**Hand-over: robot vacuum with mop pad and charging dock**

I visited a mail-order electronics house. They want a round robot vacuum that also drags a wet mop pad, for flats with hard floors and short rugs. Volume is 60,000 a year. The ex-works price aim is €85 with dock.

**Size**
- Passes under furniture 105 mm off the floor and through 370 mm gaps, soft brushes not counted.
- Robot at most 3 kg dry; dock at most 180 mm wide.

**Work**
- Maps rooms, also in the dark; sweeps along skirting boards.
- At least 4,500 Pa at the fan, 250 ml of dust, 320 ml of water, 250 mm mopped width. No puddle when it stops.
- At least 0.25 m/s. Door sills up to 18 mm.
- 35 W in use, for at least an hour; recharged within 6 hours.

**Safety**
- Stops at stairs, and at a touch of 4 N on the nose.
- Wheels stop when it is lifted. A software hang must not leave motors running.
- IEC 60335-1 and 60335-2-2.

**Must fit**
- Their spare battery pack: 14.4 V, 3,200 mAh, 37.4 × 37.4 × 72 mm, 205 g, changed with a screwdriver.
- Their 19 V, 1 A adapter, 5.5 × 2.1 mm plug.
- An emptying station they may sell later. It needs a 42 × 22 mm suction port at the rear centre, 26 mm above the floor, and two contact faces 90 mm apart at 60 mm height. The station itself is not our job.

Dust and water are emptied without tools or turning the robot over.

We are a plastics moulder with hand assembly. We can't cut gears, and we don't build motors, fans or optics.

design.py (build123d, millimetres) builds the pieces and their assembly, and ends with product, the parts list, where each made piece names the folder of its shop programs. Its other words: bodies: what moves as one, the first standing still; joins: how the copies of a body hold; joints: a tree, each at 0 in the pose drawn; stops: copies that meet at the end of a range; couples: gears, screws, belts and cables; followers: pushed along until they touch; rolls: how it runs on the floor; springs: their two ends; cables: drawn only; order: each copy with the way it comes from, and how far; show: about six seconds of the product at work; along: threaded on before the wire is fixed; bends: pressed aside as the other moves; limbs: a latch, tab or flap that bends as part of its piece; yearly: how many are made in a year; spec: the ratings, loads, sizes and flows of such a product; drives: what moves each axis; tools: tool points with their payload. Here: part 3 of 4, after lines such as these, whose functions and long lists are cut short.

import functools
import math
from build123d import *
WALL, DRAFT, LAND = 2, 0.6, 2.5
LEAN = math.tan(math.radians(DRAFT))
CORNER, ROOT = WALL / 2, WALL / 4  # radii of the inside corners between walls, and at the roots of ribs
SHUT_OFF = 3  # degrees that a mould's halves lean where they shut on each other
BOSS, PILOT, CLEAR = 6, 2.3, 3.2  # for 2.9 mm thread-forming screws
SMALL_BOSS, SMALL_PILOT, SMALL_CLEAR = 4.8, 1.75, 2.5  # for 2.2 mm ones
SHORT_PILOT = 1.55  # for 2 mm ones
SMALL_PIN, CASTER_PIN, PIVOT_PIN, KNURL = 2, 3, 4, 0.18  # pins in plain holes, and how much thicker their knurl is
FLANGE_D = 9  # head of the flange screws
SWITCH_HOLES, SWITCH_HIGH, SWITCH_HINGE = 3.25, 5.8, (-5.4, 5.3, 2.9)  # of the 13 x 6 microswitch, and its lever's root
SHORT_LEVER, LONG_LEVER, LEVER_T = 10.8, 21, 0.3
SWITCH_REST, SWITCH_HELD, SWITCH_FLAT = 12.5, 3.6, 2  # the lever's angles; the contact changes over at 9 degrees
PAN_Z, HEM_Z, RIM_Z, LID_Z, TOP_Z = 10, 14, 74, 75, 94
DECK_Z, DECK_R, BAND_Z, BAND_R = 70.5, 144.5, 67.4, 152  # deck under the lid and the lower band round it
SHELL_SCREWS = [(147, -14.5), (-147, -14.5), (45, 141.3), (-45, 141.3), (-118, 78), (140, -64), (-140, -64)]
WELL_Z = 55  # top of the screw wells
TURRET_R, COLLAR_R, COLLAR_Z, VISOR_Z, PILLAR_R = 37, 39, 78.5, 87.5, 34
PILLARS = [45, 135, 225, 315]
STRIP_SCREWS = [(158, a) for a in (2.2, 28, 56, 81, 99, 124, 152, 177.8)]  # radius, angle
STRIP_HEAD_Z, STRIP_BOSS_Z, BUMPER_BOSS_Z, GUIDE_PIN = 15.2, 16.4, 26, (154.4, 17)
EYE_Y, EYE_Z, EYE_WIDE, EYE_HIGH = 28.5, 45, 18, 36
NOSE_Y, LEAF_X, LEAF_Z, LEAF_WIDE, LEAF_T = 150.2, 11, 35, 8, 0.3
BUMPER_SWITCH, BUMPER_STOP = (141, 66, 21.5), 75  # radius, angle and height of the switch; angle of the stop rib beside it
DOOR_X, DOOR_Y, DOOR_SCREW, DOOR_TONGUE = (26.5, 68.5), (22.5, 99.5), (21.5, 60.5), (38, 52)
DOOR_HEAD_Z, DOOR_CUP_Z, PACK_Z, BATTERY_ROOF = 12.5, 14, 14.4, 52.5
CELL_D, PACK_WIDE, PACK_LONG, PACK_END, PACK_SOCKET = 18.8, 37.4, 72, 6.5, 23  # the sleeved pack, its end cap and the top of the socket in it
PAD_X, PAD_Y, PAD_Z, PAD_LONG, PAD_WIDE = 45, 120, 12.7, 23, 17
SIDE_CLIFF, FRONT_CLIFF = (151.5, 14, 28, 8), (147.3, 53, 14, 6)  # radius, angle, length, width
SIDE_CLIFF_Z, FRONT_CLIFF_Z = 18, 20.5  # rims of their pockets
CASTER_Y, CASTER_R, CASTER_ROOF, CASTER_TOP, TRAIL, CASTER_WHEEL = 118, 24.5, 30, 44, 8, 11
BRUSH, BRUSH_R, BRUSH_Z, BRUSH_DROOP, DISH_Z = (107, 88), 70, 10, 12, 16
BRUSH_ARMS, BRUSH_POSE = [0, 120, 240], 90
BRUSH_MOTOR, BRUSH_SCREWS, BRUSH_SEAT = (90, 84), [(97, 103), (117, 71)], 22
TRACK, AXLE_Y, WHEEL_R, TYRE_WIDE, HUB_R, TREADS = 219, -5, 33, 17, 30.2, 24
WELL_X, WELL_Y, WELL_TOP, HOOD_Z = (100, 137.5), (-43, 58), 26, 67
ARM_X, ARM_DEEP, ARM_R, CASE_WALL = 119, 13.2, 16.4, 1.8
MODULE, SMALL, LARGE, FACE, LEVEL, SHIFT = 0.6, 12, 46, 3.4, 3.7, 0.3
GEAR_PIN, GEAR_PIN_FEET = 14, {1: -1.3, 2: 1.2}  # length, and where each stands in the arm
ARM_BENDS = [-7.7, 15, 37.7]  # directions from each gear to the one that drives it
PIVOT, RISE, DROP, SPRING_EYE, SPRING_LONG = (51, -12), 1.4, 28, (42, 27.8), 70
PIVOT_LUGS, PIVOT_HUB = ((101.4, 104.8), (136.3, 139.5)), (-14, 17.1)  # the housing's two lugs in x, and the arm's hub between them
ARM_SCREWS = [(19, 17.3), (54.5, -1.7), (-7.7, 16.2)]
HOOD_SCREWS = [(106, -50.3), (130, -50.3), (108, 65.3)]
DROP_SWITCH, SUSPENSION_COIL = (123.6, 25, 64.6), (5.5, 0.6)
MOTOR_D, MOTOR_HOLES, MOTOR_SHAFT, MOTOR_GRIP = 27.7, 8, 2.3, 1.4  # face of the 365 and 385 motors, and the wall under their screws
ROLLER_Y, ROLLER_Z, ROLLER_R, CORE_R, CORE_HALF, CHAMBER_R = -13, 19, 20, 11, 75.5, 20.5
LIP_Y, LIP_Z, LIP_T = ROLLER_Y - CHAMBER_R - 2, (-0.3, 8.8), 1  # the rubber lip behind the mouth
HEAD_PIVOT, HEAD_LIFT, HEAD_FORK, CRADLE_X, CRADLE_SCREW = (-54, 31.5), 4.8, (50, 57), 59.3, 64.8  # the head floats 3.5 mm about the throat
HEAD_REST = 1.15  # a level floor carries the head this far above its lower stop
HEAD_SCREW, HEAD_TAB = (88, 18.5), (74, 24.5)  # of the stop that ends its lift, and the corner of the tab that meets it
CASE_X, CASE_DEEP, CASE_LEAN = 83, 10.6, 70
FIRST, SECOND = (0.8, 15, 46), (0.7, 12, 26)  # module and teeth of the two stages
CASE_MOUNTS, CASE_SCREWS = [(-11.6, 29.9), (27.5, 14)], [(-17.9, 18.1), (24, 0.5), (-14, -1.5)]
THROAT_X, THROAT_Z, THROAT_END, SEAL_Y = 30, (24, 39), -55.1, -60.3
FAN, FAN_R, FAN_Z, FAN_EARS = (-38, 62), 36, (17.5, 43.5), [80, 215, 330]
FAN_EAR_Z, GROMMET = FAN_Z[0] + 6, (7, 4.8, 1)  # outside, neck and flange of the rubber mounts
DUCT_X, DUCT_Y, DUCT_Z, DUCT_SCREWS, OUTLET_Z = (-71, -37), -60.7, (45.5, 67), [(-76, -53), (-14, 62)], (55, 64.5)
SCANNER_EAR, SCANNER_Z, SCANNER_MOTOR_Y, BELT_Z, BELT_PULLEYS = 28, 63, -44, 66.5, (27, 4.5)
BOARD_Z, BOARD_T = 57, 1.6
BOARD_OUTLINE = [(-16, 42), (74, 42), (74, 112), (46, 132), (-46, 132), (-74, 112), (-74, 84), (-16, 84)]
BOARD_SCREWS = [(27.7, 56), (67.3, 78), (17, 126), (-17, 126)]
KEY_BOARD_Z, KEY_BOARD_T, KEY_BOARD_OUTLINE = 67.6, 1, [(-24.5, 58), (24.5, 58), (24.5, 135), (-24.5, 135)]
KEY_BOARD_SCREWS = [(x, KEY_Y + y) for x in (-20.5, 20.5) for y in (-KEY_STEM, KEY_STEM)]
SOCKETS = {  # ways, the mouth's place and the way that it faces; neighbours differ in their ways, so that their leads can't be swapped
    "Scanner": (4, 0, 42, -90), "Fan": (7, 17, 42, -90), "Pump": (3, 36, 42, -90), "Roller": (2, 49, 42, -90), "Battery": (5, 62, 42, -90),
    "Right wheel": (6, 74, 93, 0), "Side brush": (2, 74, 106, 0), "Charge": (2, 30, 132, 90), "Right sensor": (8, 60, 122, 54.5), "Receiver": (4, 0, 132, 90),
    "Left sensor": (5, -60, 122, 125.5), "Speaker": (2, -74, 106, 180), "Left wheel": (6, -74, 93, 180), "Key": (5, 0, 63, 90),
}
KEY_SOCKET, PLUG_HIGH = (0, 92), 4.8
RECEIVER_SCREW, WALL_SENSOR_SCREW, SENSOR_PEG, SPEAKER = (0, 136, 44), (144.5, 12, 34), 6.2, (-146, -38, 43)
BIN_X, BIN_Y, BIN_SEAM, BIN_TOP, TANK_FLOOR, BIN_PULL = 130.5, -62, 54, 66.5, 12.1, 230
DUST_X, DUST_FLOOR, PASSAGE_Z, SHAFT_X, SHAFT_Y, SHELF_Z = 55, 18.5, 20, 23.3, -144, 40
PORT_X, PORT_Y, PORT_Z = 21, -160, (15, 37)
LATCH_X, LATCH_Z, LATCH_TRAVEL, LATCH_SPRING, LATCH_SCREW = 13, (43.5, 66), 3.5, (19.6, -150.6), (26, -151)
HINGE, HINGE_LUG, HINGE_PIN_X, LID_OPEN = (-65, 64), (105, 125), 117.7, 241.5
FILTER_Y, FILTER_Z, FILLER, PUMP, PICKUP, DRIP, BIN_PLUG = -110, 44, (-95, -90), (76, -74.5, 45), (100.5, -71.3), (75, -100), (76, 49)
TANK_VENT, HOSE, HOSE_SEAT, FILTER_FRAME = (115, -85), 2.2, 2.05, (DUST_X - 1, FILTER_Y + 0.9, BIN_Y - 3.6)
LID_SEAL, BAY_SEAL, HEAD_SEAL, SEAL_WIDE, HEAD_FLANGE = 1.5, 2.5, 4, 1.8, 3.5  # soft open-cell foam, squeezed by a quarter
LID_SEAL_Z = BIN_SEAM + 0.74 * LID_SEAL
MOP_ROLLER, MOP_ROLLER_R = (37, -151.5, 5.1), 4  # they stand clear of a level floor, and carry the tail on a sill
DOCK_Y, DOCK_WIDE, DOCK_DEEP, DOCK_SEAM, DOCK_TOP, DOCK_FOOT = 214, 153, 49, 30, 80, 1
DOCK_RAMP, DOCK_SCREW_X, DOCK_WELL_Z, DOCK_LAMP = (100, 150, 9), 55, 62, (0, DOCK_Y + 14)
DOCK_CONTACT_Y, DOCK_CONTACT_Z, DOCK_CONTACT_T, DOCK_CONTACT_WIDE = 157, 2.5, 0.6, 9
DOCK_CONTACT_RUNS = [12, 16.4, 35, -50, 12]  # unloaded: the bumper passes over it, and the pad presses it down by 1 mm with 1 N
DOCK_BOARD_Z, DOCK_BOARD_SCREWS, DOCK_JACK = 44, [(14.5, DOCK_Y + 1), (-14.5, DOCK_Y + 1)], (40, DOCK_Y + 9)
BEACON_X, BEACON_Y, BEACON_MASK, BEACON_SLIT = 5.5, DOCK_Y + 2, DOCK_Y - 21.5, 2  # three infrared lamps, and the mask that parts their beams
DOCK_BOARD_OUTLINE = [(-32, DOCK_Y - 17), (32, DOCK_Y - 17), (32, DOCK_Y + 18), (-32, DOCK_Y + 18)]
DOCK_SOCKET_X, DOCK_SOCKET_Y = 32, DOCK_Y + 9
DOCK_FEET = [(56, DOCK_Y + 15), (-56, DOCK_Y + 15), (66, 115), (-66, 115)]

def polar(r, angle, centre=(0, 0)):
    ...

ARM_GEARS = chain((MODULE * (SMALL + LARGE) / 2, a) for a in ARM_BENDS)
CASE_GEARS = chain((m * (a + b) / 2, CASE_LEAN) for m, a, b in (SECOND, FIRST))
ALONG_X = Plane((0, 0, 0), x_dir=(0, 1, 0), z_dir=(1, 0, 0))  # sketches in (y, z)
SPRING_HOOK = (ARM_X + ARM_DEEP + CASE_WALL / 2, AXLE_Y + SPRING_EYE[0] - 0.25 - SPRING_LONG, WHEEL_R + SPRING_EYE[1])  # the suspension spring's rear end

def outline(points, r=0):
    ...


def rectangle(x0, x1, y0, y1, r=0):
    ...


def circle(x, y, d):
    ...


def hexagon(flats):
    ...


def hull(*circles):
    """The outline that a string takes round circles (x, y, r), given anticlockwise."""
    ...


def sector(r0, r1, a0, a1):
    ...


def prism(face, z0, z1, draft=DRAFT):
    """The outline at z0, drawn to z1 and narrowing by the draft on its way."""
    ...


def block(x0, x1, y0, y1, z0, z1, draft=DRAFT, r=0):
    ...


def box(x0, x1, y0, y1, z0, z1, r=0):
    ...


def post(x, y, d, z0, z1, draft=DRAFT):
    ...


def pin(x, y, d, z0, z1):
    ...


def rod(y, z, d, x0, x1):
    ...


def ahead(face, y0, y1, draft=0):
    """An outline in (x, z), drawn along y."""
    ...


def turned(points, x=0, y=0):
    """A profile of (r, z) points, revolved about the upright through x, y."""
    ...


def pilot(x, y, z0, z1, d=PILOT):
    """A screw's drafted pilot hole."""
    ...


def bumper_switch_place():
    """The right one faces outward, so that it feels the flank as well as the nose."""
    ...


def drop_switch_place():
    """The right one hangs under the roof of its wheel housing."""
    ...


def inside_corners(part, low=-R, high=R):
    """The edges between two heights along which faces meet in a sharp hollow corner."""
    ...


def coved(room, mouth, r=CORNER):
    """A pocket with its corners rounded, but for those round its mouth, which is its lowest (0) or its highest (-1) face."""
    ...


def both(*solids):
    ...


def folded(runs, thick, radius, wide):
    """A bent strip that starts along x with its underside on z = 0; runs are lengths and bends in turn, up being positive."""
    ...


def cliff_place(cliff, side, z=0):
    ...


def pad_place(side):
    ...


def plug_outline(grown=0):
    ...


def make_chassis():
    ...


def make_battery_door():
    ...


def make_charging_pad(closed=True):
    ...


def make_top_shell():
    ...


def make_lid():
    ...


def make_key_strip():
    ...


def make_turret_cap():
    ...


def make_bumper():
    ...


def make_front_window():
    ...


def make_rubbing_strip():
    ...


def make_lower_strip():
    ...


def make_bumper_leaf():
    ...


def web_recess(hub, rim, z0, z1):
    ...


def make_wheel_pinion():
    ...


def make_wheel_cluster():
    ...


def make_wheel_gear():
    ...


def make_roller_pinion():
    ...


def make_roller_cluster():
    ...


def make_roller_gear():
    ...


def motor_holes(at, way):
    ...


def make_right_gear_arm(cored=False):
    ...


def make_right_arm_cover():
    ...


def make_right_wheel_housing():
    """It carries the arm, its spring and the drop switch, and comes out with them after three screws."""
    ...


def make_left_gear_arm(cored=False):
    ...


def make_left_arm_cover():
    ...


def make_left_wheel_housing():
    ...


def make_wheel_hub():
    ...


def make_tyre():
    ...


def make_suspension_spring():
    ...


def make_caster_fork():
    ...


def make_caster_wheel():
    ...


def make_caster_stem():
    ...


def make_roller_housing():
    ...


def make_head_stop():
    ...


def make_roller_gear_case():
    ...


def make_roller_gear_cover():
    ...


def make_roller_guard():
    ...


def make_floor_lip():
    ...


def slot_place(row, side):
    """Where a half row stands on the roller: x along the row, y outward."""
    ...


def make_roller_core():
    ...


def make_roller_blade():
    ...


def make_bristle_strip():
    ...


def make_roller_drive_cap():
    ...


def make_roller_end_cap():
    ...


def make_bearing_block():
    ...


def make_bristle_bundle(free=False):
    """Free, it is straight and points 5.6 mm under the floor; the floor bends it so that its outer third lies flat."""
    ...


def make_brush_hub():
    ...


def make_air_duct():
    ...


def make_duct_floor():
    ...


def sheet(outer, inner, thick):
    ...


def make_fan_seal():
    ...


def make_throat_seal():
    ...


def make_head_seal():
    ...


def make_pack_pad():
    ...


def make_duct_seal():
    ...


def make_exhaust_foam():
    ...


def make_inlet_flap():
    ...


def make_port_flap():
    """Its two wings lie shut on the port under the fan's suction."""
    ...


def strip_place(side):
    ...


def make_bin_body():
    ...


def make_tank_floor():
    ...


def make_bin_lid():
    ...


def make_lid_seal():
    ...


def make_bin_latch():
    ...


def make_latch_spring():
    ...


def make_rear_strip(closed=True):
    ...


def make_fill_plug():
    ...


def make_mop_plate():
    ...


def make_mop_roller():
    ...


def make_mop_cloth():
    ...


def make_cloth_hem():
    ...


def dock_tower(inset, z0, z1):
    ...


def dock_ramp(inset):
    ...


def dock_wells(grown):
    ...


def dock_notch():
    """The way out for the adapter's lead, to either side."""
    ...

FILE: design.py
def make_dock_base():
    with BuildPart() as base:
        add([dock_tower(0, DOCK_FOOT, DOCK_SEAM), dock_ramp(0)])
        add(dock_ramp(WALL), mode=Mode.SUBTRACT)
        fillet(inside_corners(base.part, high=DOCK_RAMP[2] - WALL).filter_by_position(Axis.Y, 0, DOCK_Y - 1), CORNER)
        add([coved(dock_tower(WALL, DOCK_FOOT, DOCK_SEAM - WALL), 0), dock_notch()], mode=Mode.SUBTRACT)
        # lip, screw wells, bosses and pads for the feet
        add([*dock_wells(WALL), *(post(*at, BOSS, DOCK_BOARD_Z, DOCK_SEAM - 1, -DRAFT) for at in DOCK_BOARD_SCREWS)])
        fillet(inside_corners(base.part, DOCK_SEAM), CORNER)
        add(dock_tower(2.15, DOCK_SEAM, DOCK_SEAM + 2) - dock_tower(3.5, DOCK_SEAM, DOCK_SEAM + 3))
        add(both(post(PAD_X, DOCK_CONTACT_Y, SMALL_BOSS, DOCK_CONTACT_Z + DOCK_CONTACT_T, DOCK_RAMP[2] - 1, -DRAFT)))
        for x, y in DOCK_FEET:
            top = DOCK_SEAM - 1 if y > DOCK_Y else DOCK_FOOT + 3
            add([post(x, y, 7.5, DOCK_FOOT, top, -DRAFT)])
            add(post(x, y, 4, DOCK_FOOT, top - 1), mode=Mode.SUBTRACT)
        fillet(inside_corners(base.part, DOCK_SEAM - WALL, DOCK_SEAM - WALL), CORNER)
        add([*dock_wells(0), *both(pin(DOCK_SCREW_X, DOCK_Y, CLEAR, 50, 70), box(PAD_X - 5.5, PAD_X + 5.5, 107, DOCK_CONTACT_Y - 3, 0, 12, 2), pilot(PAD_X, DOCK_CONTACT_Y, DOCK_CONTACT_Z + DOCK_CONTACT_T, DOCK_RAMP[2] - 0.95, SHORT_PILOT))], mode=Mode.SUBTRACT)
        add([*(pilot(*at, DOCK_BOARD_Z, DOCK_SEAM) for at in DOCK_BOARD_SCREWS), pin(*DOCK_JACK, 8.1, 20, 35), pin(0, DOCK_Y, 8, 20, 35)], mode=Mode.SUBTRACT)
    return base.part


def make_dock_window():
    with BuildPart() as sleeve:
        add(dock_tower(0, DOCK_SEAM, DOCK_TOP - 3))
        add(dock_tower(WALL, DOCK_SEAM, DOCK_TOP), mode=Mode.SUBTRACT)
    return sleeve.part


def make_dock_top():
    under = DOCK_TOP - 3
    with BuildPart() as top:
        add(dock_tower(0, under, DOCK_TOP))
        chamfer(top.edges().group_by(Axis.Z)[-1], 2.3)
        add(dock_tower(2.15, under - 2, under))  # lip and bosses
        add(dock_tower(3.8, under - 3, DOCK_TOP - WALL), mode=Mode.SUBTRACT)
        add(both(post(DOCK_SCREW_X, DOCK_Y, BOSS, DOCK_WELL_Z, DOCK_TOP - 1, -DRAFT)))
        add([*both(pilot(DOCK_SCREW_X, DOCK_Y, DOCK_WELL_Z, DOCK_TOP - 1.5)), pin(*DOCK_LAMP, 3, 70, 90)], mode=Mode.SUBTRACT)
    return top.part


def beacon_room():
    return block(-8.6, 8.6, BEACON_MASK + 2, BEACON_Y + 1.6, DOCK_BOARD_Z + BOARD_T, DOCK_BOARD_Z + BOARD_T + 5)


def beacon_sides():
    z = DOCK_BOARD_Z + BOARD_T
    return block(-12, 12, BEACON_MASK - 2, BEACON_Y - 5, z, z + 5, SHUT_OFF)


def make_beacon_hood():
    """The middle lamp shines down a tunnel through a slit; the mask cuts each outer beam off at the centre line."""
    z, rear = DOCK_BOARD_Z + BOARD_T, BEACON_Y + 3
    with BuildPart() as hood:
        add([block(-10, 10, BEACON_MASK, rear, z, z + 6.5), *(box(x - 5.5 * (x > 0) - 3.4 * (x < 0), x + 5.5 * (x < 0) + 3.4 * (x > 0), y - 3.2, y + 3.2, z, z + BOARD_T) for x, y in DOCK_BOARD_SCREWS)])
        add([beacon_room(), beacon_sides(), *(pin(*at, CLEAR, z, z + 3) for at in DOCK_BOARD_SCREWS)], mode=Mode.SUBTRACT)
        add(both(block(2.2, 3.3, BEACON_MASK + 0.5, rear - 0.5, z + 5.5, z), block(BEACON_SLIT / 2, BEACON_X - 0.5, BEACON_MASK + 0.1, BEACON_MASK + 1.5, z + 5.5, z)))
    return hood.part


def make_dock_contact():
    with BuildPart() as contact:
        add(folded(DOCK_CONTACT_RUNS, DOCK_CONTACT_T, 2, DOCK_CONTACT_WIDE))
        with Locations((6, 0, DOCK_CONTACT_T)):
            Hole(SMALL_CLEAR / 2, 1)
    return contact.part


# Circuit boards
def board(points, thick, holes, d):
    with BuildPart() as pcb:
        with BuildSketch():
            Polygon(*points, align=None)
            fillet(vertices(), 2)
            with Locations(*holes):
                Circle(d / 2, mode=Mode.SUBTRACT)
        extrude(amount=thick)
    return pcb.part


def make_main_board():
    return board(BOARD_OUTLINE, BOARD_T, BOARD_SCREWS, CLEAR)


def make_key_board():
    return board(KEY_BOARD_OUTLINE, KEY_BOARD_T, KEY_BOARD_SCREWS, SMALL_CLEAR)


def make_dock_board():
    return board(DOCK_BOARD_OUTLINE, BOARD_T, DOCK_BOARD_SCREWS, CLEAR)


# Bought units
def make_screw(d, long, head, high, pointed=True):
    tip = [(0.2, -long), (d / 2, 0.8 * d - long)] if pointed else [(d / 2 - 0.3, -long), (d / 2, 0.3 - long)]
    with BuildPart() as screw:
        add(turned([(0, -long), *tip, (d / 2, 0), (head / 2, 0), (head / 2, high / 2), (0.6 * d, high), (0, high)]))
        add([Rot(0, 0, a) * box(-0.5 * d, 0.5 * d, -0.12 * d, 0.12 * d, high / 2, high) for a in (0, 90)], mode=Mode.SUBTRACT)
    return screw.part


def make_dowel(d, long):
    with BuildPart() as dowel:
        Cylinder(d / 2, long, align=(Align.CENTER, Align.CENTER, Align.MIN))
        chamfer(dowel.edges().filter_by(GeomType.CIRCLE), d / 10)
    return dowel.part


def make_knurled_pin(d, long, start, end):
    with BuildPart() as dowel:
        add([make_dowel(d, long), pin(0, 0, d + KNURL, start, end)])
    return dowel.part


def make_ring(bore, outside, wide):
    return sheet(circle(0, 0, outside), circle(0, 0, bore), wide)


def make_clip():
    return sheet(circle(0, 0, 7), circle(0, 0, 3.2) + rectangle(0, 4, -1.3, 1.3), 0.6)


def make_motor(long, encoder):
    with BuildPart() as motor:
        add(turned([(0, 2), (5, 2), (5, 0), (MOTOR_D / 2 - 0.8, 0), (MOTOR_D / 2, -0.8), (MOTOR_D / 2, 5 - long), (MOTOR_D / 2 - 0.5, 5 - long), (MOTOR_D / 2 - 0.5, -long), (5, -long), (5, -long - 2), (0, -long - 2)]))
        add(both(box(8.8, 9.2, -1.4, 1.4, -long - 4, -long)))  # terminals
        if encoder:  # Hall board with its socket, and the hood of the magnet
            add([pin(0, 0, 25, -long - 3, -long - 2), pin(0, 0, 13, -long - 6.5, -long - 3), box(-5, 5, 7.2, 11, -long - 6.5, -long - 3)])
        add([pin(0, 0, MOTOR_SHAFT + 0.04, -12, 3), *both(pin(MOTOR_HOLES, 0, 2.5, -3, 1))], mode=Mode.SUBTRACT)
    return motor.part


def make_motor_shaft(out):
    with BuildPart() as spindle:
        add(pin(0, 0, MOTOR_SHAFT, -11.9, out))
        chamfer(spindle.edges().group_by(Axis.Z)[-1], 0.2)
    return spindle.part


def make_brush_gearmotor():
    with BuildPart() as unit:
        add([prism(hull((*BRUSH, 8.5), (*BRUSH_MOTOR, 15)), BRUSH_SEAT - 2, BRUSH_SEAT + 8, 0), pin(*BRUSH, 7.8, DISH_Z + 0.2, BRUSH_SEAT), pin(*BRUSH_MOTOR, 24.4, BRUSH_SEAT + 8, 46), pin(*BRUSH_MOTOR, 7, 46, 48)])
        add([prism(hull((*at, 3.5), (100, 86, 5)), BRUSH_SEAT + 4, BRUSH_SEAT + 6, 0) for at in BRUSH_SCREWS])
        add([pin(*BRUSH, 5.1, 10, BRUSH_SEAT + 6), *(pin(*at, CLEAR, 20, 32) for at in BRUSH_SCREWS)], mode=Mode.SUBTRACT)
    return unit.part


def make_brush_shaft():
    with BuildPart() as spindle:
        add([pin(0, 0, 5, 14, BRUSH_SEAT + 5.9), box(-2, 2, -2, 2, 9, 14)])
        chamfer(spindle.edges().group_by(Axis.Z)[0], 0.6)
        add(both(box(1.45, 3, -3, 3, 10.5, 11.7)), mode=Mode.SUBTRACT)
    return spindle.part


def make_fan_housing():
    z0, z1 = FAN_Z
    ears = [polar(FAN_R + 6, a) for a in FAN_EARS]
    boss = (DUCT_SCREWS[1][0] - FAN[0], DUCT_SCREWS[1][1] - FAN[1])
    with BuildPart() as fan:
        add([pin(0, 0, 2 * FAN_R, z0, z1), box(-FAN_R - 4, 0, 11, FAN_R - 0.5, z0, z1), *(prism(hull((*at, 4), (0, 0, 9)), FAN_EAR_Z, FAN_EAR_Z + WALL, 0) for at in ears)])
        add([pin(0, 0, 2 * FAN_R - 3.2, z0 + 1.6, z1 - 1.6), box(-50, 0, 12.6, FAN_R - 2.1, z0 + 1.6, z1 - 1.6), pin(0, 0, 24, z0 + 10, z1 + 1)], mode=Mode.SUBTRACT)
        add([pin(0, 0, 20, z0 + 1, z0 + 11), pin(*boss, BOSS, z1 - 7, DUCT_Z[0])])  # stator; boss for the duct
        add([pin(0, 0, 3.06, z0 + 2, z1), pin(*boss, PILOT, z1 - 6.5, 50), *(pin(*at, GROMMET[1], z0, z1) for at in ears)], mode=Mode.SUBTRACT)
    return fan.part


def make_grommet():
    outer, neck, flange = GROMMET[0] / 2, GROMMET[1] / 2, GROMMET[2]
    with BuildPart() as mount:
        add(turned([(1.5, -flange), (outer, -flange), (outer, 0), (neck, 0), (neck, WALL), (outer, WALL), (outer, WALL + flange), (1.5, WALL + flange)]))
    return mount.part


def make_fan_impeller():
    z = FAN_Z[0] + 11.2
    with BuildPart() as rotor:
        add(turned([(0, z - 9), (1.5, z - 9), (1.5, z), (10.3, z), (10.3, z - 7), (12, z - 7), (12, z - 0.5), (30, z - 0.5), (30, z + 0.6), (4, z + 1.5), (0, z + 4)]))
        add([Rot(0, 0, 40 * k) * Pos(8, -12) * prism(sector(20.6, 21.6, 22, 82), z, z + 7, 0) for k in range(9)])
        add(web_recess(12.5, 30, z + 6.6, z + 7.6))
    return rotor.part


def make_scanner_base():
    ears = [(x, y) for x in (-SCANNER_EAR, SCANNER_EAR) for y in (-SCANNER_EAR, SCANNER_EAR)]
    with BuildPart() as base:
        add([prism(hull((0, 0, 32), (0, SCANNER_MOTOR_Y, 12.6)), SCANNER_Z - 5, SCANNER_Z, 0), *(prism(hull((*at, 3.8), (0, 0, 12)), SCANNER_Z - 2, SCANNER_Z, 0) for at in ears)])
        add([pin(0, 0, 25, SCANNER_Z, SCANNER_Z + 10), pin(0, SCANNER_MOTOR_Y, 24.4, SCANNER_Z - 17.3, SCANNER_Z - 5), box(-6, 6, 22, 28, SCANNER_Z - 10, SCANNER_Z - 5)])  # bearing journal, motor, socket
        add([pin(0, SCANNER_MOTOR_Y, 2.04, SCANNER_Z - 12, 70), pin(0, 0, 18, SCANNER_Z - 2, 80), *(pin(*at, CLEAR, 50, 70) for at in ears)], mode=Mode.SUBTRACT)
    return base.part


def grooved(r, z):
    """The rim of a pulley for the 1.5 mm round belt, from below."""
    return [(r + 0.5, z - 1.6), (r + 0.5, z - 0.8), (r - 0.75, z - 0.8), (r - 0.75, z + 0.8), (r + 0.5, z + 0.8), (r + 0.5, z + 1.6)]


def make_scanner_head():
    with BuildPart() as head:
        add(turned([(12.55, SCANNER_Z + 0.1), (24, SCANNER_Z + 0.1), *grooved(BELT_PULLEYS[0], BELT_Z), (29, LID_Z - 1), (29, 89), (27.5, 90.5), (0, 90.5), (0, SCANNER_Z + 10.2), (12.55, SCANNER_Z + 10.2)]))
        add([ahead(circle(x, 83, d), 22, 32) for x, d in ((-11, 6), (10, 8))], mode=Mode.SUBTRACT)  # laser and camera
    return head.part


def make_scanner_pulley():
    with BuildPart() as pulley:
        add(turned([(0, SCANNER_Z - 11.9), (1, SCANNER_Z - 11.9), (1, BELT_Z - 1.6), *grooved(BELT_PULLEYS[1], BELT_Z), (0, BELT_Z + 1.6)]))
    return pulley.part


def make_scanner_belt():
    path = hull((0, 0, BELT_PULLEYS[0]), (0, SCANNER_MOTOR_Y, BELT_PULLEYS[1])).outer_wire()
    with BuildPart() as belt:
        with BuildSketch(Plane(path @ 0, z_dir=path % 0)):
            Circle(0.75)
        sweep(path=path)
    return belt.part

def make_battery_pack():
    half, end = PACK_WIDE / 2, PACK_END - PACK_LONG / 2
    with BuildPart() as pack:
        add(ahead(rectangle(-half, half, 0, PACK_WIDE, CELL_D / 2), end, PACK_LONG / 2))  # four cells in their sleeve
        add(box(-15, 15, end - PACK_END, end, 3, PACK_SOCKET - 4))  # protection board
        add(box(-6, 6, end - 5.6, end - 0.8, PACK_SOCKET - 4, PACK_SOCKET))  # its keyed socket with the lead's plug in it faces up, so the leads trail behind the pack
    return pack.part


def make_cliff_sensor(cliff, deep):
    long, wide = cliff[2] / 2 - 0.1, cliff[3] / 2 - 0.1
    with BuildPart() as sensor:
        add([box(-wide, wide, -long, long, -deep, 0), box(-wide - 0.8, wide + 0.8, -long / 2, long / 2, 0, 1.2), box(-wide + 0.5, wide - 0.5, -long + 1, long - 1, 0, 9)])
    return sensor.part


def make_wall_sensor():
    with BuildPart() as sensor:
        add([box(-2.6, 3.5, -3.5, 10, 0, 2), box(-2.6, 7, 8, 25, 0, 24, 2)])
        add([pin(0, 0, CLEAR, -1, 3), pin(0, SENSOR_PEG, 2, -1, 2), *(rod(EYE_Y - WALL_SENSOR_SCREW[1], z, 6, 5.5, 9) for z in (6, 17))], mode=Mode.SUBTRACT)
    return sensor.part


def make_dock_receiver():
    with BuildPart() as receiver:
        add([box(-3.5, 3.5, -3.5, 6, 0, 2), box(-18, 18, 4.5, 14, 0, 12, 2)])
        add([pin(0, 0, CLEAR, -1, 3), pin(0, SENSOR_PEG, 2, -1, 2), *both(ahead(circle(9, 6, 6), 12, 15))], mode=Mode.SUBTRACT)
    return receiver.part


def make_switch():
    with BuildPart() as case:
        add([box(-6.4, 6.4, -1.5, 5, 0, SWITCH_HIGH), *(box(x - 0.25, x + 0.25, -5, -1.5, 2.3, 3.5) for x in (-5.08, 0, 5.08))])
        add([*both(pin(SWITCH_HOLES, 0, 2, -1, 7)), pin(-5.4, 5.3, 1.3, 1.2, 4.6)], mode=Mode.SUBTRACT)
    return case.part


def make_switch_lever(long):
    with BuildPart() as lever:
        add([pin(0, 0, 1.2, -1.6, 1.6), box(0, long, -LEVER_T / 2, LEVER_T / 2, -1.6, 1.6)])
    return lever.part


def make_speaker():
    with BuildPart() as speaker:
        add(turned([(0, -1.2), (5, -2), (12, -0.6), (12, 0), (14, 0), (14, -1.1), (11.4, -3.1), (6.75, -3.1), (6.75, -5), (0, -5)]))
    return speaker.part


def make_filter():
    half, y0, y1 = FILTER_FRAME
    pleats = [(-half + 2 + 2 * k, 8.4 if k % 2 else 0.6) for k in range(half - 1)]
    with BuildPart() as pack:
        add(box(-half, half, y0, y1, 0, BIN_SEAM - FILTER_Z) - box(-half + 2.5, half - 2.5, y0 + 2.5, y1 - 2.5, -1, 11))
        add(ahead(outline(pleats + [(x, z + 1) for x, z in pleats[::-1]]), y0 + 1, y1 - 1))
    return pack.part


def make_filter_band():
    half, y0, y1 = FILTER_FRAME
    return sheet(rectangle(-half - 2, half + 2, y0 - 2, y1 + 2, 2), rectangle(-half, half, y0, y1), BIN_SEAM - FILTER_Z - 1)


def make_pump():
    with BuildPart() as pump:
        add([box(-1, 13, -6.2, 6.2, 0, 12.4, 1), rod(0, 6.2, 12, -14, -1), *(rod(y, 8.5, 1.4, 13, 16) for y in (-3.2, 3.2))])
    return pump.part


def make_contact_block(d):
    with BuildPart() as plug:
        add(ahead(plug_outline(-0.03), -3, 0))
        add([ahead(circle(BIN_PLUG[0] + x, BIN_PLUG[1], d), -4, 1) for x in (-2.5, 2.5)], mode=Mode.SUBTRACT)
    return plug.part


def make_contact_pole(d, long):
    with BuildPart() as pole:
        add(ahead(circle(*BIN_PLUG, d), -long, 0))
    return pole.part


def make_jack():
    with BuildPart() as jack:
        add(turned([(2.8, 2), (5, 2), (5, 0), (4, 0), (4, -8), (3.25, -8), (3.25, -13), (0, -13), (0, 0), (1, 0), (1, -7), (2.8, -7)]))
    return jack.part


def make_jack_nut():
    return sheet(hexagon(11), circle(0, 0, 8), 2)


def make_foot():
    with BuildPart() as foot:
        add(turned([(0, -1), (3.35, -1), (4, 0), (0, 0)]))
    return foot.part


def make_plug(ways):
    """A keyed JST PH plug in its side-entry socket; the mouth faces along x."""
    with BuildPart() as plug:
        add([box(-7.6, 0, -ways - 0.95, ways + 0.95, 0, PLUG_HIGH), box(0, 2, -ways - 0.4, ways + 0.4, 0.7, 4.1)])
    return plug.part


# Where the pieces stand
SIDES = {"right": 1, "left": -1}
UP, DOWN, FORE, AFT, RIGHT, LEFT = [0, 0, 1], [0, 0, -1], [0, 1, 0], [0, -1, 0], [1, 0, 0], [-1, 0, 0]
OVER = Rot(180, 0, 0)
HEAD = Pos(0, *HEAD_PIVOT) * Rot(HEAD_REST, 0, 0) * Pos(0, *HEAD_PIVOT).inverse()
HEAD_DOWN = Vector(DOWN).rotate(Axis.X, HEAD_REST)
CASE = HEAD * Pos(CASE_X, ROLLER_Y, ROLLER_Z) * ALONG_X.location
ROLLER = Pos((HEAD * Pos(0, ROLLER_Y, ROLLER_Z)).position)
SCANNER_SCREWS = [(x, y) for x in (-SCANNER_EAR, SCANNER_EAR) for y in (-SCANNER_EAR, SCANNER_EAR)]


def meshed(angle, teeth_in, teeth_out, way):
    """The angle of a wheel that lies in the direction way from its pinion."""
    return way + 180 + 180 / teeth_out + (way - angle) * teeth_in / teeth_out


ARM_ANGLES = [0]
for bend in ARM_BENDS[::-1]:
    ARM_ANGLES.insert(0, meshed(ARM_ANGLES[0], SMALL, LARGE, bend + 180))
CASE_ANGLES = [0]
for stage in (FIRST, SECOND):
    CASE_ANGLES.insert(0, meshed(CASE_ANGLES[0], *stage[1:], CASE_LEAN + 180))


def arm_place(side):
    return Pos(side * ARM_X, AXLE_Y, WHEEL_R) * ALONG_X.location


def on_arms(at, z, angle=0):
    """The right and the left place of a piece that both gear arms share."""
    return [arm_place(1) * Location((*at, z), (0, 0, angle)), arm_place(-1) * Location((*at, -z), (0, 0, angle)) * OVER]


def on_case(at, z, angle=0):
    return CASE * Location((*at, z), (0, 0, angle))


def lying(x, y, z, side=1):
    """A piece's axis along x, pointing to that side."""
    return Location((x, y, z), (0, 90 * side, 0))


def from_below(x, y, z):
    return Pos(x, y, z) * OVER


def switch_places():
    """The right and left wheel-drop switches, then the bumper's; a left one lies the other way up."""
    (dx, dy, dz), (r, angle, z) = DROP_SWITCH, BUMPER_SWITCH
    return [drop_switch_place(), Pos(-dx, dy, dz - SWITCH_HIGH), bumper_switch_place(), Location((*polar(r, 180 - angle), z + SWITCH_HIGH), (0, 0, 90 - angle)) * Rot(0, 180, 0)]


def switch_screw_places():
    return [place * Pos(-SWITCH_HOLES, 0, 0) * (OVER if k % 2 else Pos(0, 0, SWITCH_HIGH)) for k, place in enumerate(switch_places())]


def lever_places():
    return [place * Location(SWITCH_HINGE, (0, 0, SWITCH_REST)) for place in switch_places()]


def socket_places(ways):
    return [Location((x, y, BOARD_Z + BOARD_T), (0, 0, facing)) for n, x, y, facing in SOCKETS.values() if n == ways]


def on_wall(x, y, z, lean=0):
    """A sheet upright across the robot, its thickness rearward."""
    return Location((x, y, z), (90 + lean, 0, 0))


if __name__ == "__main__":
    screw, board_screw = make_screw(2.9, 9.5, 5.5, 2.4), make_screw(3, 8, 5.7, 2.5)
    short_screw, small_screw, cap_screw = make_screw(2, 5, 3.8, 1.65), make_screw(2.2, 6.5, 4.2, 1.8), make_screw(2.2, 9.5, 4.2, 1.8)
    motor_screw, flange_screw, switch_screw = make_screw(2.5, 4, 5, 2.1, False), make_screw(2.9, 6.5, FLANGE_D, 2), make_screw(1.8, 10, 3.4, 1.5)
    inner_ring, outer_ring = make_ring(8, 10.6, 5), make_ring(10.6, 16, 5)
    wheel_motor, wheel_shaft, wheel_pinion = make_motor(32.6, True), make_motor_shaft(13), make_wheel_pinion()
    wheel_cluster, wheel_gear, wheel_hub, tyre = make_wheel_cluster(), make_wheel_gear(), make_wheel_hub(), make_tyre()
    gear_pin, pivot_pin, suspension_spring = make_dowel(2, GEAR_PIN), make_knurled_pin(PIVOT_PIN, 38, 35, 37.6), make_suspension_spring()
    hinge_pin, roller_pin = make_knurled_pin(SMALL_PIN, 12, 1, 7), make_knurled_pin(SMALL_PIN, 20, 17.6, 19.8)
    head_pin, grommet, vent = make_knurled_pin(CASTER_PIN, 12, 6.9, 8.7), make_grommet(), sheet(circle(0, 0, 10), None, 0.3)
    short_lever, long_lever = make_switch_lever(SHORT_LEVER), make_switch_lever(LONG_LEVER)
    bay_pin, bin_pad = make_contact_pole(1.6, 4.5), make_contact_pole(2.6, 3)
    pad, leaf, switch, bumper_switch = make_charging_pad(), make_bumper_leaf(), make_switch(), make_switch()
    side_cliff, front_cliff = make_cliff_sensor(SIDE_CLIFF, 4), make_cliff_sensor(FRONT_CLIFF, 3.5)
    blade, bristles, bundle = make_roller_blade(), make_bristle_strip(), make_bristle_bundle()
    strip, latch_spring, mop_roller = make_rear_strip(), make_latch_spring(), make_mop_roller()
    dock_contact, foot = make_dock_contact(), make_foot()
    plugs = {ways: make_plug(ways) for ways in range(2, 9)}
    brush = Location((*BRUSH, 0), (0, 0, BRUSH_POSE))
    hub_z = TRACK / 2 - TYRE_WIDE / 2 - ARM_X
    assembly = Compound(children=[
        Location() * make_chassis(),  # Chassis-1
        Location() * make_top_shell(),  # Top shell-1
        Location() * make_lid(),  # Lid-1
        Location() * make_key_strip(),  # Key strip-1
        Location() * make_turret_cap(),  # Turret cap-1
        *[from_below(x, y, WELL_Z - WALL) * screw for x, y in SHELL_SCREWS],  # Shell screw
        *[from_below(*polar(PILLAR_R, a), DECK_Z) * cap_screw for a in PILLARS],  # Cap screw
        Location() * make_bumper(),  # Bumper-1
        Location() * make_front_window(),  # Front window-1
        Location() * make_rubbing_strip(),  # Rubbing strip-1
        Location() * make_lower_strip(),  # Lower strip-1
        *[from_below(*polar(*at), STRIP_HEAD_Z) * small_screw for at in STRIP_SCREWS],  # Strip screw
        *[Plane((s * (LEAF_X - 6), NOSE_Y - 0.2 + LEAF_T, LEAF_Z), x_dir=(s, 0, 0), z_dir=AFT).location * leaf for s in (1, -1)],  # Bumper leaf
        *[Location((s * LEAF_X, NOSE_Y - 0.2 + LEAF_T, LEAF_Z), (-90, 0, 0)) * small_screw for s in (1, -1)],  # Leaf screw
        *[place * switch for place in switch_places()[:2]],  # Switch
        *[place * short_lever for place in lever_places()[:2]],  # Switch lever
        *[place * bumper_switch for place in switch_places()[2:]],  # Bumper switch
        *[place * long_lever for place in lever_places()[2:]],  # Bumper lever
        *[place * switch_screw for place in switch_screw_places()],  # Switch screw
        Pos(sum(DOOR_X) / 2, sum(DOOR_Y) / 2, PACK_Z) * make_battery_pack(),  # Battery pack-1
        Pos(sum(DOOR_X) / 2, sum(DOOR_Y) / 2, PACK_Z + PACK_WIDE) * make_pack_pad(),  # Pack pad-1
        Location() * make_battery_door(),  # Battery door-1
        from_below(*DOOR_SCREW, DOOR_HEAD_Z) * screw,  # Door screw-1
        *[pad_place(s) * pad for s in (1, -1)],  # Charging pad
        *[cliff_place(SIDE_CLIFF, s, SIDE_CLIFF_Z) * side_cliff for s in (1, -1)],  # Side cliff sensor
        *[cliff_place(FRONT_CLIFF, s, FRONT_CLIFF_Z) * front_cliff for s in (1, -1)],  # Front cliff sensor
        Pos(*WALL_SENSOR_SCREW) * make_wall_sensor(),  # Wall sensor-1
        Pos(*RECEIVER_SCREW) * make_dock_receiver(),  # Dock receiver-1
        *[Pos(x, y, z + 2) * screw for x, y, z in (WALL_SENSOR_SCREW, RECEIVER_SCREW)],  # Sensor screw
        Location(SPEAKER, (0, -90 - DRAFT, 0)) * make_speaker(),  # Speaker-1
        arm_place(1) * make_right_gear_arm(),  # Right gear arm-1
        arm_place(-1) * make_left_gear_arm(),  # Left gear arm-1
        arm_place(1) * make_right_arm_cover(),  # Right arm cover-1
        arm_place(-1) * make_left_arm_cover(),  # Left arm cover-1
        Location() * make_right_wheel_housing(),  # Right wheel housing-1
        Location() * make_left_wheel_housing(),  # Left wheel housing-1
        *[on_arms(ARM_GEARS[3], 0, ARM_BENDS[2] + turn)[k] * wheel_motor for k, turn in enumerate((-90, 90))],  # Wheel motor
        *[place * wheel_shaft for place in on_arms(ARM_GEARS[3], 0)],  # Wheel motor shaft
        *[place * motor_screw for at in motor_holes(ARM_GEARS[3], ARM_BENDS[2]) for place in on_arms(at, MOTOR_GRIP)],  # Wheel motor screw
        *[place * wheel_pinion for place in on_arms(ARM_GEARS[3], 1.9 + 2 * LEVEL, ARM_ANGLES[3])],  # Wheel pinion
        *[place * wheel_cluster for k in (2, 1) for place in on_arms(ARM_GEARS[k], 2 + (k - 1) * LEVEL, ARM_ANGLES[k])],  # Wheel cluster
        *[place * gear_pin for k in (2, 1) for place in on_arms(ARM_GEARS[k], GEAR_PIN_FEET[k])],  # Gear pin
        *[place * wheel_gear for place in on_arms((0, 0), 0, ARM_ANGLES[0])],  # Wheel gear
        *[place * inner_ring for place in [*on_arms((0, 0), -5), on_case((0, 0), -5)]],  # Bearing inner ring
        *[place * outer_ring for place in [*on_arms((0, 0), -5), on_case((0, 0), -5)]],  # Bearing outer ring
        *[place * small_screw for at in ARM_SCREWS for place in on_arms(at, ARM_DEEP + CASE_WALL)],  # Arm screw
        *[place * wheel_hub for place in on_arms((0, 0), hub_z, ARM_ANGLES[0])],  # Wheel hub
        *[place * tyre for place in on_arms((0, 0), hub_z, ARM_ANGLES[0])],  # Tyre
        *[place * OVER * screw for place in on_arms((0, 0), hub_z + 2.6)],  # Wheel screw
        *[place * pivot_pin for place in on_arms(PIVOT, PIVOT_LUGS[0][0] - ARM_X)],  # Pivot pin
        *[Location((s * SPRING_HOOK[0], *SPRING_HOOK[1:]), (-90, 0, 0)) * suspension_spring for s in (1, -1)],  # Suspension spring
        *[Pos(s * x, y, WELL_TOP + WALL) * screw for x, y in HOOD_SCREWS for s in (1, -1)],  # Housing screw
        Pos(0, CASTER_Y) * make_caster_fork(),  # Caster fork-1
        lying(0, CASTER_Y - TRAIL, CASTER_WHEEL) * make_caster_wheel(),  # Caster wheel-1
        lying(-15, CASTER_Y - TRAIL, CASTER_WHEEL) * make_knurled_pin(CASTER_PIN, 30, 26.4, 29.6),  # Caster axle-1
        Pos(0, CASTER_Y, 24) * make_caster_stem(),  # Caster stem-1
        Pos(0, CASTER_Y, CASTER_TOP + 0.12) * make_clip(),  # Caster clip-1
        HEAD * make_roller_housing(),  # Roller housing-1
        *[lying(s * (HEAD_FORK[0] + 0.3), *HEAD_PIVOT, s) * head_pin for s in (1, -1)],  # Head pin
        *[Pos(s * CRADLE_SCREW, HEAD_PIVOT[0], HEAD_PIVOT[1] + CASTER_PIN / 2 + 0.1) * flange_screw for s in (1, -1)],  # Cradle screw
        Location() * make_head_stop(),  # Head stop-1
        from_below(*HEAD_SCREW, 13) * screw,  # Head screw-1
        HEAD * on_wall(0, THROAT_END, 0) * make_head_seal(),  # Head seal-1
        CASE * make_roller_gear_case(),  # Roller gear case-1
        CASE * make_roller_gear_cover(),  # Roller gear cover-1
        *[on_case(at, (ROLLER_Z + at[1] - PAN_Z - WALL) * LEAN - 3.02) * OVER * screw for at in CASE_MOUNTS],  # Case screw
        *[on_case(at, CASE_DEEP + CASE_WALL) * small_screw for at in CASE_SCREWS],  # Cover screw
        on_case(CASE_GEARS[2], 0, CASE_LEAN + 90) * make_motor(37.8, False),  # Roller motor-1
        on_case(CASE_GEARS[2], 0) * make_motor_shaft(10.4),  # Roller motor shaft-1
        *[on_case(at, MOTOR_GRIP) * motor_screw for at in motor_holes(CASE_GEARS[2], CASE_LEAN)],  # Roller motor screw
        on_case(CASE_GEARS[2], 6.2, CASE_ANGLES[2]) * make_roller_pinion(),  # Roller pinion-1
        on_case(CASE_GEARS[1], 2.1, CASE_ANGLES[1]) * make_roller_cluster(),  # Roller cluster-1
        on_case(CASE_GEARS[1], 0) * make_dowel(3, 12),  # Cluster pin-1
        on_case((0, 0), 0, CASE_ANGLES[0]) * make_roller_gear(),  # Roller gear-1
        ROLLER * make_roller_core(),  # Roller core-1
        on_case((0, 0), CORE_HALF - CASE_X, CASE_ANGLES[0]) * make_roller_drive_cap(),  # Roller drive cap-1
        ROLLER * lying(-CORE_HALF, 0, 0, -1) * make_roller_end_cap(),  # Roller end cap-1
        *[ROLLER * slot_place(row, side) * blade for row in (1, 3) for side in (1, -1)],  # Roller blade
        *[ROLLER * slot_place(row, side) * bristles for row in (0, 2) for side in (1, -1)],  # Bristle strip
        ROLLER * lying(-CORE_HALF - 6, 0, 0, -1) * make_ring(5, 6.9, 5),  # End bearing inner ring-1
        ROLLER * lying(-CORE_HALF - 6, 0, 0, -1) * make_ring(6.9, 11, 5),  # End bearing outer ring-1
        HEAD * lying(-CORE_HALF - 6, ROLLER_Y, ROLLER_Z, -1) * make_bearing_block(),  # Bearing block-1
        HEAD * make_roller_guard(),  # Roller guard-1
        HEAD * on_wall(0, LIP_Y, 0) * make_floor_lip(),  # Floor lip-1
        Location() * make_brush_gearmotor(),  # Brush gearmotor-1
        brush * make_brush_shaft(),  # Brush shaft-1
        *[Pos(*at, BRUSH_SEAT + 6) * screw for at in BRUSH_SCREWS],  # Gearmotor screw
        brush * make_brush_hub(),  # Brush hub-1
        *[brush * Rot(0, 0, a) * bundle for a in BRUSH_ARMS],  # Bristle bundle
        Pos(*FAN) * make_fan_housing(),  # Fan housing-1
        Pos(*FAN) * make_fan_impeller(),  # Fan impeller-1
        *[Pos(*polar(FAN_R + 6, a, FAN), FAN_EAR_Z) * grommet for a in FAN_EARS],  # Fan mount
        *[Pos(*polar(FAN_R + 6, a, FAN), FAN_EAR_Z + WALL + GROMMET[2]) * screw for a in FAN_EARS],  # Fan screw
        lying(FAN[0] - FAN_R - 4, FAN[1] + 23.3, sum(FAN_Z) / 2 + 1, -1) * make_exhaust_foam(),  # Exhaust foam-1
        Pos(*FAN, FAN_Z[1]) * make_fan_seal(),  # Fan seal-1
        Location() * make_duct_floor(),  # Duct floor-1
        Location() * make_air_duct(),  # Air duct-1
        *[Pos(*at, DUCT_Z[0] + 1.6) * screw for at in DUCT_SCREWS],  # Duct screw
        on_wall(0, DUCT_Y - (DUCT_Z[0] + 1.6) * LEAN, 0, -DRAFT) * make_duct_seal(),  # Duct seal-1
        on_wall(0, SEAL_Y, 0) * make_throat_seal(),  # Throat seal-1
        Location() * make_scanner_base(),  # Scanner base-1
        Location() * make_scanner_head(),  # Scanner head-1
        Pos(0, SCANNER_MOTOR_Y) * make_scanner_pulley(),  # Scanner pulley-1
        Pos(0, 0, BELT_Z) * make_scanner_belt(),  # Scanner belt-1
        *[from_below(*at, SCANNER_Z - 2) * screw for at in SCANNER_SCREWS],  # Scanner screw
        Pos(0, 0, BOARD_Z) * make_main_board(),  # Main board-1
        *[Pos(*at, BOARD_Z + BOARD_T) * board_screw for at in BOARD_SCREWS],  # Board screw
        *[place * plugs[2] for place in socket_places(2)],  # Two-way plug
        *[place * plugs[3] for place in socket_places(3)],  # Three-way plug-1
        *[place * plugs[4] for place in socket_places(4)],  # Four-way plug
        *[place * plugs[5] for place in socket_places(5)],  # Five-way plug
        *[place * plugs[6] for place in socket_places(6)],  # Six-way plug
        *[place * plugs[7] for place in socket_places(7)],  # Seven-way plug-1
        *[place * plugs[8] for place in socket_places(8)],  # Eight-way plug-1
        Pos(0, 0, KEY_BOARD_Z) * make_key_board(),  # Key board-1
        from_below(*KEY_SOCKET, KEY_BOARD_Z) * Rot(0, 0, 90) * plugs[5],  # Key plug-1
        *[from_below(*at, KEY_BOARD_Z) * short_screw for at in KEY_BOARD_SCREWS],  # Key board screw
        Pos(0, BIN_Y + 4.2) * make_contact_block(1.6),  # Bay contact-1
        *[Pos(2.5 * s, BIN_Y + 4.2) * bay_pin for s in (1, -1)],  # Bay pin
        Location() * make_bin_body(),  # Bin body-1
        Location() * make_tank_floor(),  # Tank floor-1
        Location() * make_bin_lid(),  # Bin lid-1
        Pos(0, 0, LID_SEAL_Z - LID_SEAL) * make_lid_seal(),  # Lid seal-1
        *[lying(s * HINGE_PIN_X, *HINGE, s) * hinge_pin for s in (1, -1)],  # Hinge pin
        Location() * make_bin_latch(),  # Bin latch-1
        *[Pos(s * LATCH_SPRING[0], LATCH_SPRING[1], SHELF_Z) * latch_spring for s in (1, -1)],  # Latch spring
        *[Pos(s * LATCH_SCREW[0], LATCH_SCREW[1], BIN_SEAM) * flange_screw for s in (1, -1)],  # Latch screw
        *[strip_place(s) * strip for s in (1, -1)],  # Rear strip
        Pos(0, 0, FILTER_Z) * make_filter(),  # Filter-1
        Pos(0, 0, FILTER_Z + 1) * make_filter_band(),  # Filter band-1
        on_wall(0, BIN_Y - 2.5 + (23.2 - DUST_FLOOR) * LEAN, 23.2, DRAFT) * make_inlet_flap(),  # Inlet flap-1
        on_wall(0, PORT_Y, 0) * make_port_flap(),  # Port flap-1
        on_wall(0, PORT_Y - 1, sum(PORT_Z) / 2) * small_screw,  # Port screw-1
        Pos(*FILLER, BIN_SEAM) * make_fill_plug(),  # Fill plug-1
        *[Pos(s * TANK_VENT[0], TANK_VENT[1], BIN_SEAM) * vent for s in (1, -1)],  # Tank vent
        Pos(*PUMP) * make_pump(),  # Pump-1
        Pos(0, BIN_Y - 0.3) * make_contact_block(2.6),  # Bin contact-1
        *[Pos(2.5 * s, BIN_Y - 0.3) * bin_pad for s in (1, -1)],  # Bin pad
        Location() * make_mop_plate(),  # Mop plate-1
        *[lying(s * MOP_ROLLER[0], *MOP_ROLLER[1:]) * mop_roller for s in (1, -1)],  # Mop roller
        *[lying(s * (MOP_ROLLER[0] - 10), *MOP_ROLLER[1:], s) * roller_pin for s in (1, -1)],  # Mop roller pin
        Location() * make_mop_cloth(),  # Mop cloth-1
        Location() * make_cloth_hem(),  # Cloth hem-1
        Location() * make_dock_base(),  # Dock base-1
        Location() * make_dock_window(),  # Dock window-1
        Location() * make_dock_top(),  # Dock top-1
        *[from_below(s * DOCK_SCREW_X, DOCK_Y, DOCK_WELL_Z - WALL) * screw for s in (1, -1)],  # Dock screw
        *[Location((s * PAD_X, DOCK_CONTACT_Y + 6, DOCK_CONTACT_Z), (0, 0, -90)) * dock_contact for s in (1, -1)],  # Dock contact
        *[from_below(s * PAD_X, DOCK_CONTACT_Y, DOCK_CONTACT_Z) * short_screw for s in (1, -1)],  # Contact screw
        Pos(0, 0, DOCK_BOARD_Z) * make_dock_board(),  # Dock board-1
        Location() * make_beacon_hood(),  # Beacon hood-1
        *[Pos(*at, DOCK_BOARD_Z + 2 * BOARD_T) * screw for at in DOCK_BOARD_SCREWS],  # Dock board screw
        *[Location((s * DOCK_SOCKET_X, DOCK_SOCKET_Y, DOCK_BOARD_Z + BOARD_T), (0, 0, 90 - 90 * s)) * plugs[2] for s in (1, -1)],  # Dock plug
        from_below(*DOCK_JACK, DOCK_SEAM - WALL) * make_jack(),  # Dock jack-1
        Pos(*DOCK_JACK, DOCK_SEAM) * make_jack_nut(),  # Jack nut-1
        *[Pos(*at, DOCK_FOOT) * foot for at in DOCK_FEET],  # Dock foot
    ])


def made(name, material, finish, **more):
    return {name: {"folder": name.lower().replace(" ", "_"), "material": material, "finish": finish, **more}}


def unit(name, sold_as, material, finish, grams, **more):
    return {name: {"bought": sold_as, "material": material, "finish": finish, "grams": grams, **more}}


def standard(size, *names, **more):
    return {name: {"bought": size, **more} for name in names}


def copies(name, count, first=1, step=1):
    return [f"{name}-{k}" for k in range(first, count + 1, step)]


def one(*names):
    return [f"{name}-1" for name in names]


def put(names, way, travel=90, **more):
    return {"put": names, "from": way, "travel": travel, **more}


def hinge(name, on, at, axis, **more):
    return {"name": name, "type": "hinge", "on": on, "moves": name, "at": list(at), "axis": list(axis), **more}


def spot(place):
    return list(place.position)


BLACK, GLOSS, GREY, WHITE = "#1d1d1f plastic", "#2a2a2b plastic", "#58585c plastic", "#e9e6dc plastic"
MOTOR_THREADS = [{"male": False, "d": 2.5, "pitch": 0.45, "from": [x, 0, 0], "to": [x, 0, -3]} for x in (-MOTOR_HOLES, MOTOR_HOLES)]
WHEEL_MOTOR, ROLLER_MOTOR = "brushed DC motor 365 with Hall encoder and knurled shaft, 14.4 V 4 W, 7000 rpm", "brushed DC motor 385 with knurled shaft, 14.4 V 9 W, 9500 rpm"
GEARMOTOR, BLOWER = "side brush gear motor 50:1, 14.4 V 1.5 W, 160 rpm", "brushless suction motor with impeller, volute and driver, 14.4 V 22 W, 5000 Pa"
SCANNER, MICROSWITCH = "360 degree laser distance scanner with its spindle motor, 5 V 1.5 W", "subminiature microswitch with lever, 13 x 6, 3 A"
FILTER, SPRING_PINS, PADS = "pleated HEPA filter 108 x 43.5 x 10 with foam edge", "two-pole spring-pin connector, gold-plated, 2 A", "two-pole contact pad block, gold-plated, 2 A"
PLUGS = {"Two-way plug": 2, "Three-way plug": 3, "Four-way plug": 4, "Five-way plug": 5, "Six-way plug": 6, "Seven-way plug": 7, "Eight-way plug": 8}
ALL_PLUGS = [c for name, ways in PLUGS.items() for c in copies(name, len(socket_places(ways)))]
LONG_SWITCH, FLANGE_SCREW = "subminiature microswitch with 21 mm lever, 13 x 6, 3 A, 0.2 N", "flange-head screw for plastics 2.9 x 6.5, stainless"
LEVERS = {"right drop switch": ("Switch lever-1", "Right gear arm-1"), "left drop switch": ("Switch lever-2", "Left gear arm-1"), "right bumper switch": ("Bumper lever-1", "Bumper-1"), "left bumper switch": ("Bumper lever-2", "Bumper-1")}

pieces = {}

for entry in [
    *(made(name, "ABS", BLACK) for name in (
        "Chassis", "Battery door", "Top shell", "Turret cap", "Bumper", "Lower strip", "Right gear arm", "Left gear arm",
        "Right wheel housing", "Left wheel housing", "Wheel hub", "Roller housing", "Roller gear case", "Roller gear cover", "Roller guard", "Roller core",
        "Roller drive cap", "Roller end cap", "Bearing block", "Air duct", "Duct floor", "Bin latch", "Mop plate", "Dock base", "Head stop", "Beacon hood")),
    *(made(name, "ABS", GLOSS) for name in ("Bin body", "Tank floor", "Bin lid")),
    made("Lid", "ABS", GREY), made("Dock top", "ABS", GREY), made("Key strip", "PC", "#77777a plastic"),
    made("Front window", "PC", "#08080a plastic"), made("Dock window", "PC", "#101012 plastic"),  # infrared-clear
    *(made(name, "acetal (POM)", WHITE) for name in ("Wheel cluster", "Roller cluster")),
    *(made(name, "PA6", WHITE) for name in ("Wheel pinion", "Wheel gear", "Roller pinion", "Roller gear")),
    *(made(name, "acetal (POM)", BLACK) for name in ("Right arm cover", "Left arm cover", "Caster fork", "Mop roller")),
    made("Caster wheel", "PA6", BLACK), made("Brush hub", "TPU", BLACK),
    made("Tyre", "TPE", "black rubber"), made("Rubbing strip", "rubber EPDM", "black rubber"), made("Fill plug", "silicone", "#3f8fb0 rubber"),
    made("Roller blade", "rubber NBR", "#3a3a3c rubber"), made("Floor lip", "rubber NBR", "#55555a rubber"), made("Inlet flap", "rubber EPDM", "black rubber"), made("Port flap", "rubber EPDM", "black rubber"),
    *(made(name, "foam", "#303030 foam") for name in ("Fan seal", "Throat seal", "Head seal", "Pack pad", "Duct seal", "Lid seal", "Exhaust foam")),
    made("Mop cloth", "fabric", "#1f86a0 fabric"), unit("Cloth hem", "polyester overlock edging, 2.5 mm wide", "fabric", "#b4ccd2 fabric", 1.5),
    made("Charging pad", "brass C260", "nickel", set=True), made("Rear strip", "brass C260", "nickel", set=True),  # the rear strips have no leads: no emptying station comes with this model
    made("Dock contact", "phosphor bronze", "nickel", flexible=True), made("Bumper leaf", "stainless spring steel 301", "stainless steel", flexible=True),
    made("Suspension spring", "spring steel", "zinc steel"), made("Latch spring", "stainless steel 304", "stainless steel"),
    made("Caster stem", "cold-heading steel C10C", "zinc steel"),
    *(made(name, "FR4", "green") for name in ("Main board", "Key board", "Dock board")),
    standard("TAPPING 2.9x9.5", "Shell screw", "Door screw", "Sensor screw", "Wheel screw", "Housing screw", "Head screw", "Case screw", "Gearmotor screw", "Fan screw", "Duct screw", "Scanner screw", "Dock screw", "Dock board screw", finish="blackened steel"),
    standard("TAPPING 3x8", "Board screw"),
    standard("TAPPING 2.2x6.5", "Strip screw", "Arm screw", "Cover screw", "Leaf screw", "Port screw", finish="blackened steel"),
    standard("TAPPING 2.2x9.5", "Cap screw"), standard("TAPPING 2x5", "Key board screw", "Contact screw"), standard("TAPPING 1.8x10", "Switch screw"),
    standard("ISO7045 M2.5x4", "Wheel motor screw", "Roller motor screw"),  # set with thread-locking compound
    standard("ISO2338 2x14", "Gear pin"), standard("ISO2338 3x12", "Cluster pin"), standard("DIN6799 3.2", "Caster clip"),
    *(unit(name, f"knurled pin {size}, stainless", "stainless steel 304", "stainless steel", grams) for name, size, grams in (
        ("Pivot pin", "4 x 38", 3.8), ("Head pin", "3 x 12", 0.7), ("Caster axle", "3 x 30", 1.7), ("Mop roller pin", "2 x 20", 0.5), ("Hinge pin", "2 x 12", 0.3))),
    standard("BEARING 688", "Bearing inner ring", "Bearing outer ring"), standard("BEARING 685", "End bearing inner ring", "End bearing outer ring"),
    standard("FOOT 8x1", "Dock foot"), standard("JACK 5.5x2.1", "Dock jack"),
    unit("Jack nut", "panel nut M8 x 1", "brass", "nickel", 0.9, threads=[{"male": False, "d": 8, "pitch": 1, "from": [0, 0, 0], "to": [0, 0, 2]}]),
    *(unit(name, FLANGE_SCREW, "stainless steel 304", "stainless steel", 1, threads=[{"male": True, "d": 2.9, "pitch": -1.3, "from": [0, 0, 0], "to": [0, 0, -6.5]}]) for name in ("Latch screw", "Cradle screw")),
    unit("Fan mount", "rubber grommet 3 x 4.8 x 7 for a 2 mm panel", "rubber", "black rubber", 0.1), unit("Tank vent", "self-adhesive vent patch, water-repellent polyester mesh with 20 micron pores, 10 mm, 6 mm open", "PET", "white", 0.05),
    unit("Wheel motor", WHEEL_MOTOR, "steel", "zinc steel", 66, threads=MOTOR_THREADS), unit("Wheel motor shaft", WHEEL_MOTOR, "steel", "steel", 1),
    unit("Roller motor", ROLLER_MOTOR, "steel", "zinc steel", 75, threads=MOTOR_THREADS), unit("Roller motor shaft", ROLLER_MOTOR, "steel", "steel", 1),
    unit("Brush gearmotor", GEARMOTOR, "ABS", GREY, 48), unit("Brush shaft", GEARMOTOR, "acetal (POM)", WHITE, 1),
    unit("Fan housing", BLOWER, "PBT-GF30", BLACK, 88), unit("Fan impeller", BLOWER, "PBT-GF30", GREY, 24),
    unit("Scanner base", SCANNER, "PC", BLACK, 100), unit("Scanner head", SCANNER, "PC", BLACK, 48), unit("Scanner pulley", SCANNER, "acetal (POM)", WHITE, 1), unit("Scanner belt", SCANNER, "rubber", "black rubber", 0.5),
    unit("Battery pack", "lithium-ion pack of four 18650 cells with protection board and thermistor, 14.4 V 3200 mAh", "steel", "#2c62b8 plastic", 205),
    unit("Switch", MICROSWITCH, "PBT-GF30", BLACK, 0.5), unit("Switch lever", MICROSWITCH, "stainless steel 301", "stainless steel", 0.1),
    unit("Bumper switch", LONG_SWITCH, "PBT-GF30", BLACK, 0.5), unit("Bumper lever", LONG_SWITCH, "stainless steel 301", "stainless steel", 0.2),
    unit("Side cliff sensor", "infrared cliff sensor module 28 x 8, 3.3 V", "PC", "#7a5c5c plastic", 3), unit("Front cliff sensor", "infrared cliff sensor module 14 x 6, 3.3 V", "PC", "#302424 plastic", 2),
    unit("Wall sensor", "infrared wall distance sensor module, 3.3 V", "PC", BLACK, 5), unit("Dock receiver", "infrared beacon receiver module, 38 kHz, 3.3 V", "PC", BLACK, 5),
    unit("Speaker", "waterproof voice loudspeaker, 28 mm, 8 ohm, 1 W", "steel", "zinc steel", 5.5),
    unit("Filter", FILTER, "PP", "white", 14), unit("Filter band", FILTER, "foam", "#303030 foam", 0.3), unit("Pump", "micro diaphragm water pump with check valves, 5 V 0.5 W", "ABS", WHITE, 14),
    unit("Bay contact", SPRING_PINS, "PBT-GF30", BLACK, 0.3), unit("Bay pin", SPRING_PINS, "brass", "brass", 0.1), unit("Bin contact", PADS, "PBT-GF30", BLACK, 0.3), unit("Bin pad", PADS, "brass", "brass", 0.15),
    unit("Bristle strip", "nylon strip brush 73.5 x 11", "PA6", "black", 1, flexible=True), unit("Bristle bundle", "nylon bristle bundle 51 x 5", "PA6", "#b9b9b9 plastic", 0.3, flexible=True),
    *(unit(name, f"JST PH side-entry socket with keyed plug, {ways} ways, 2 A", "PA6", WHITE, 0.15 * ways) for name, ways in {**PLUGS, "Key plug": 5, "Dock plug": 2}.items()),
]:
    pieces.update(entry)
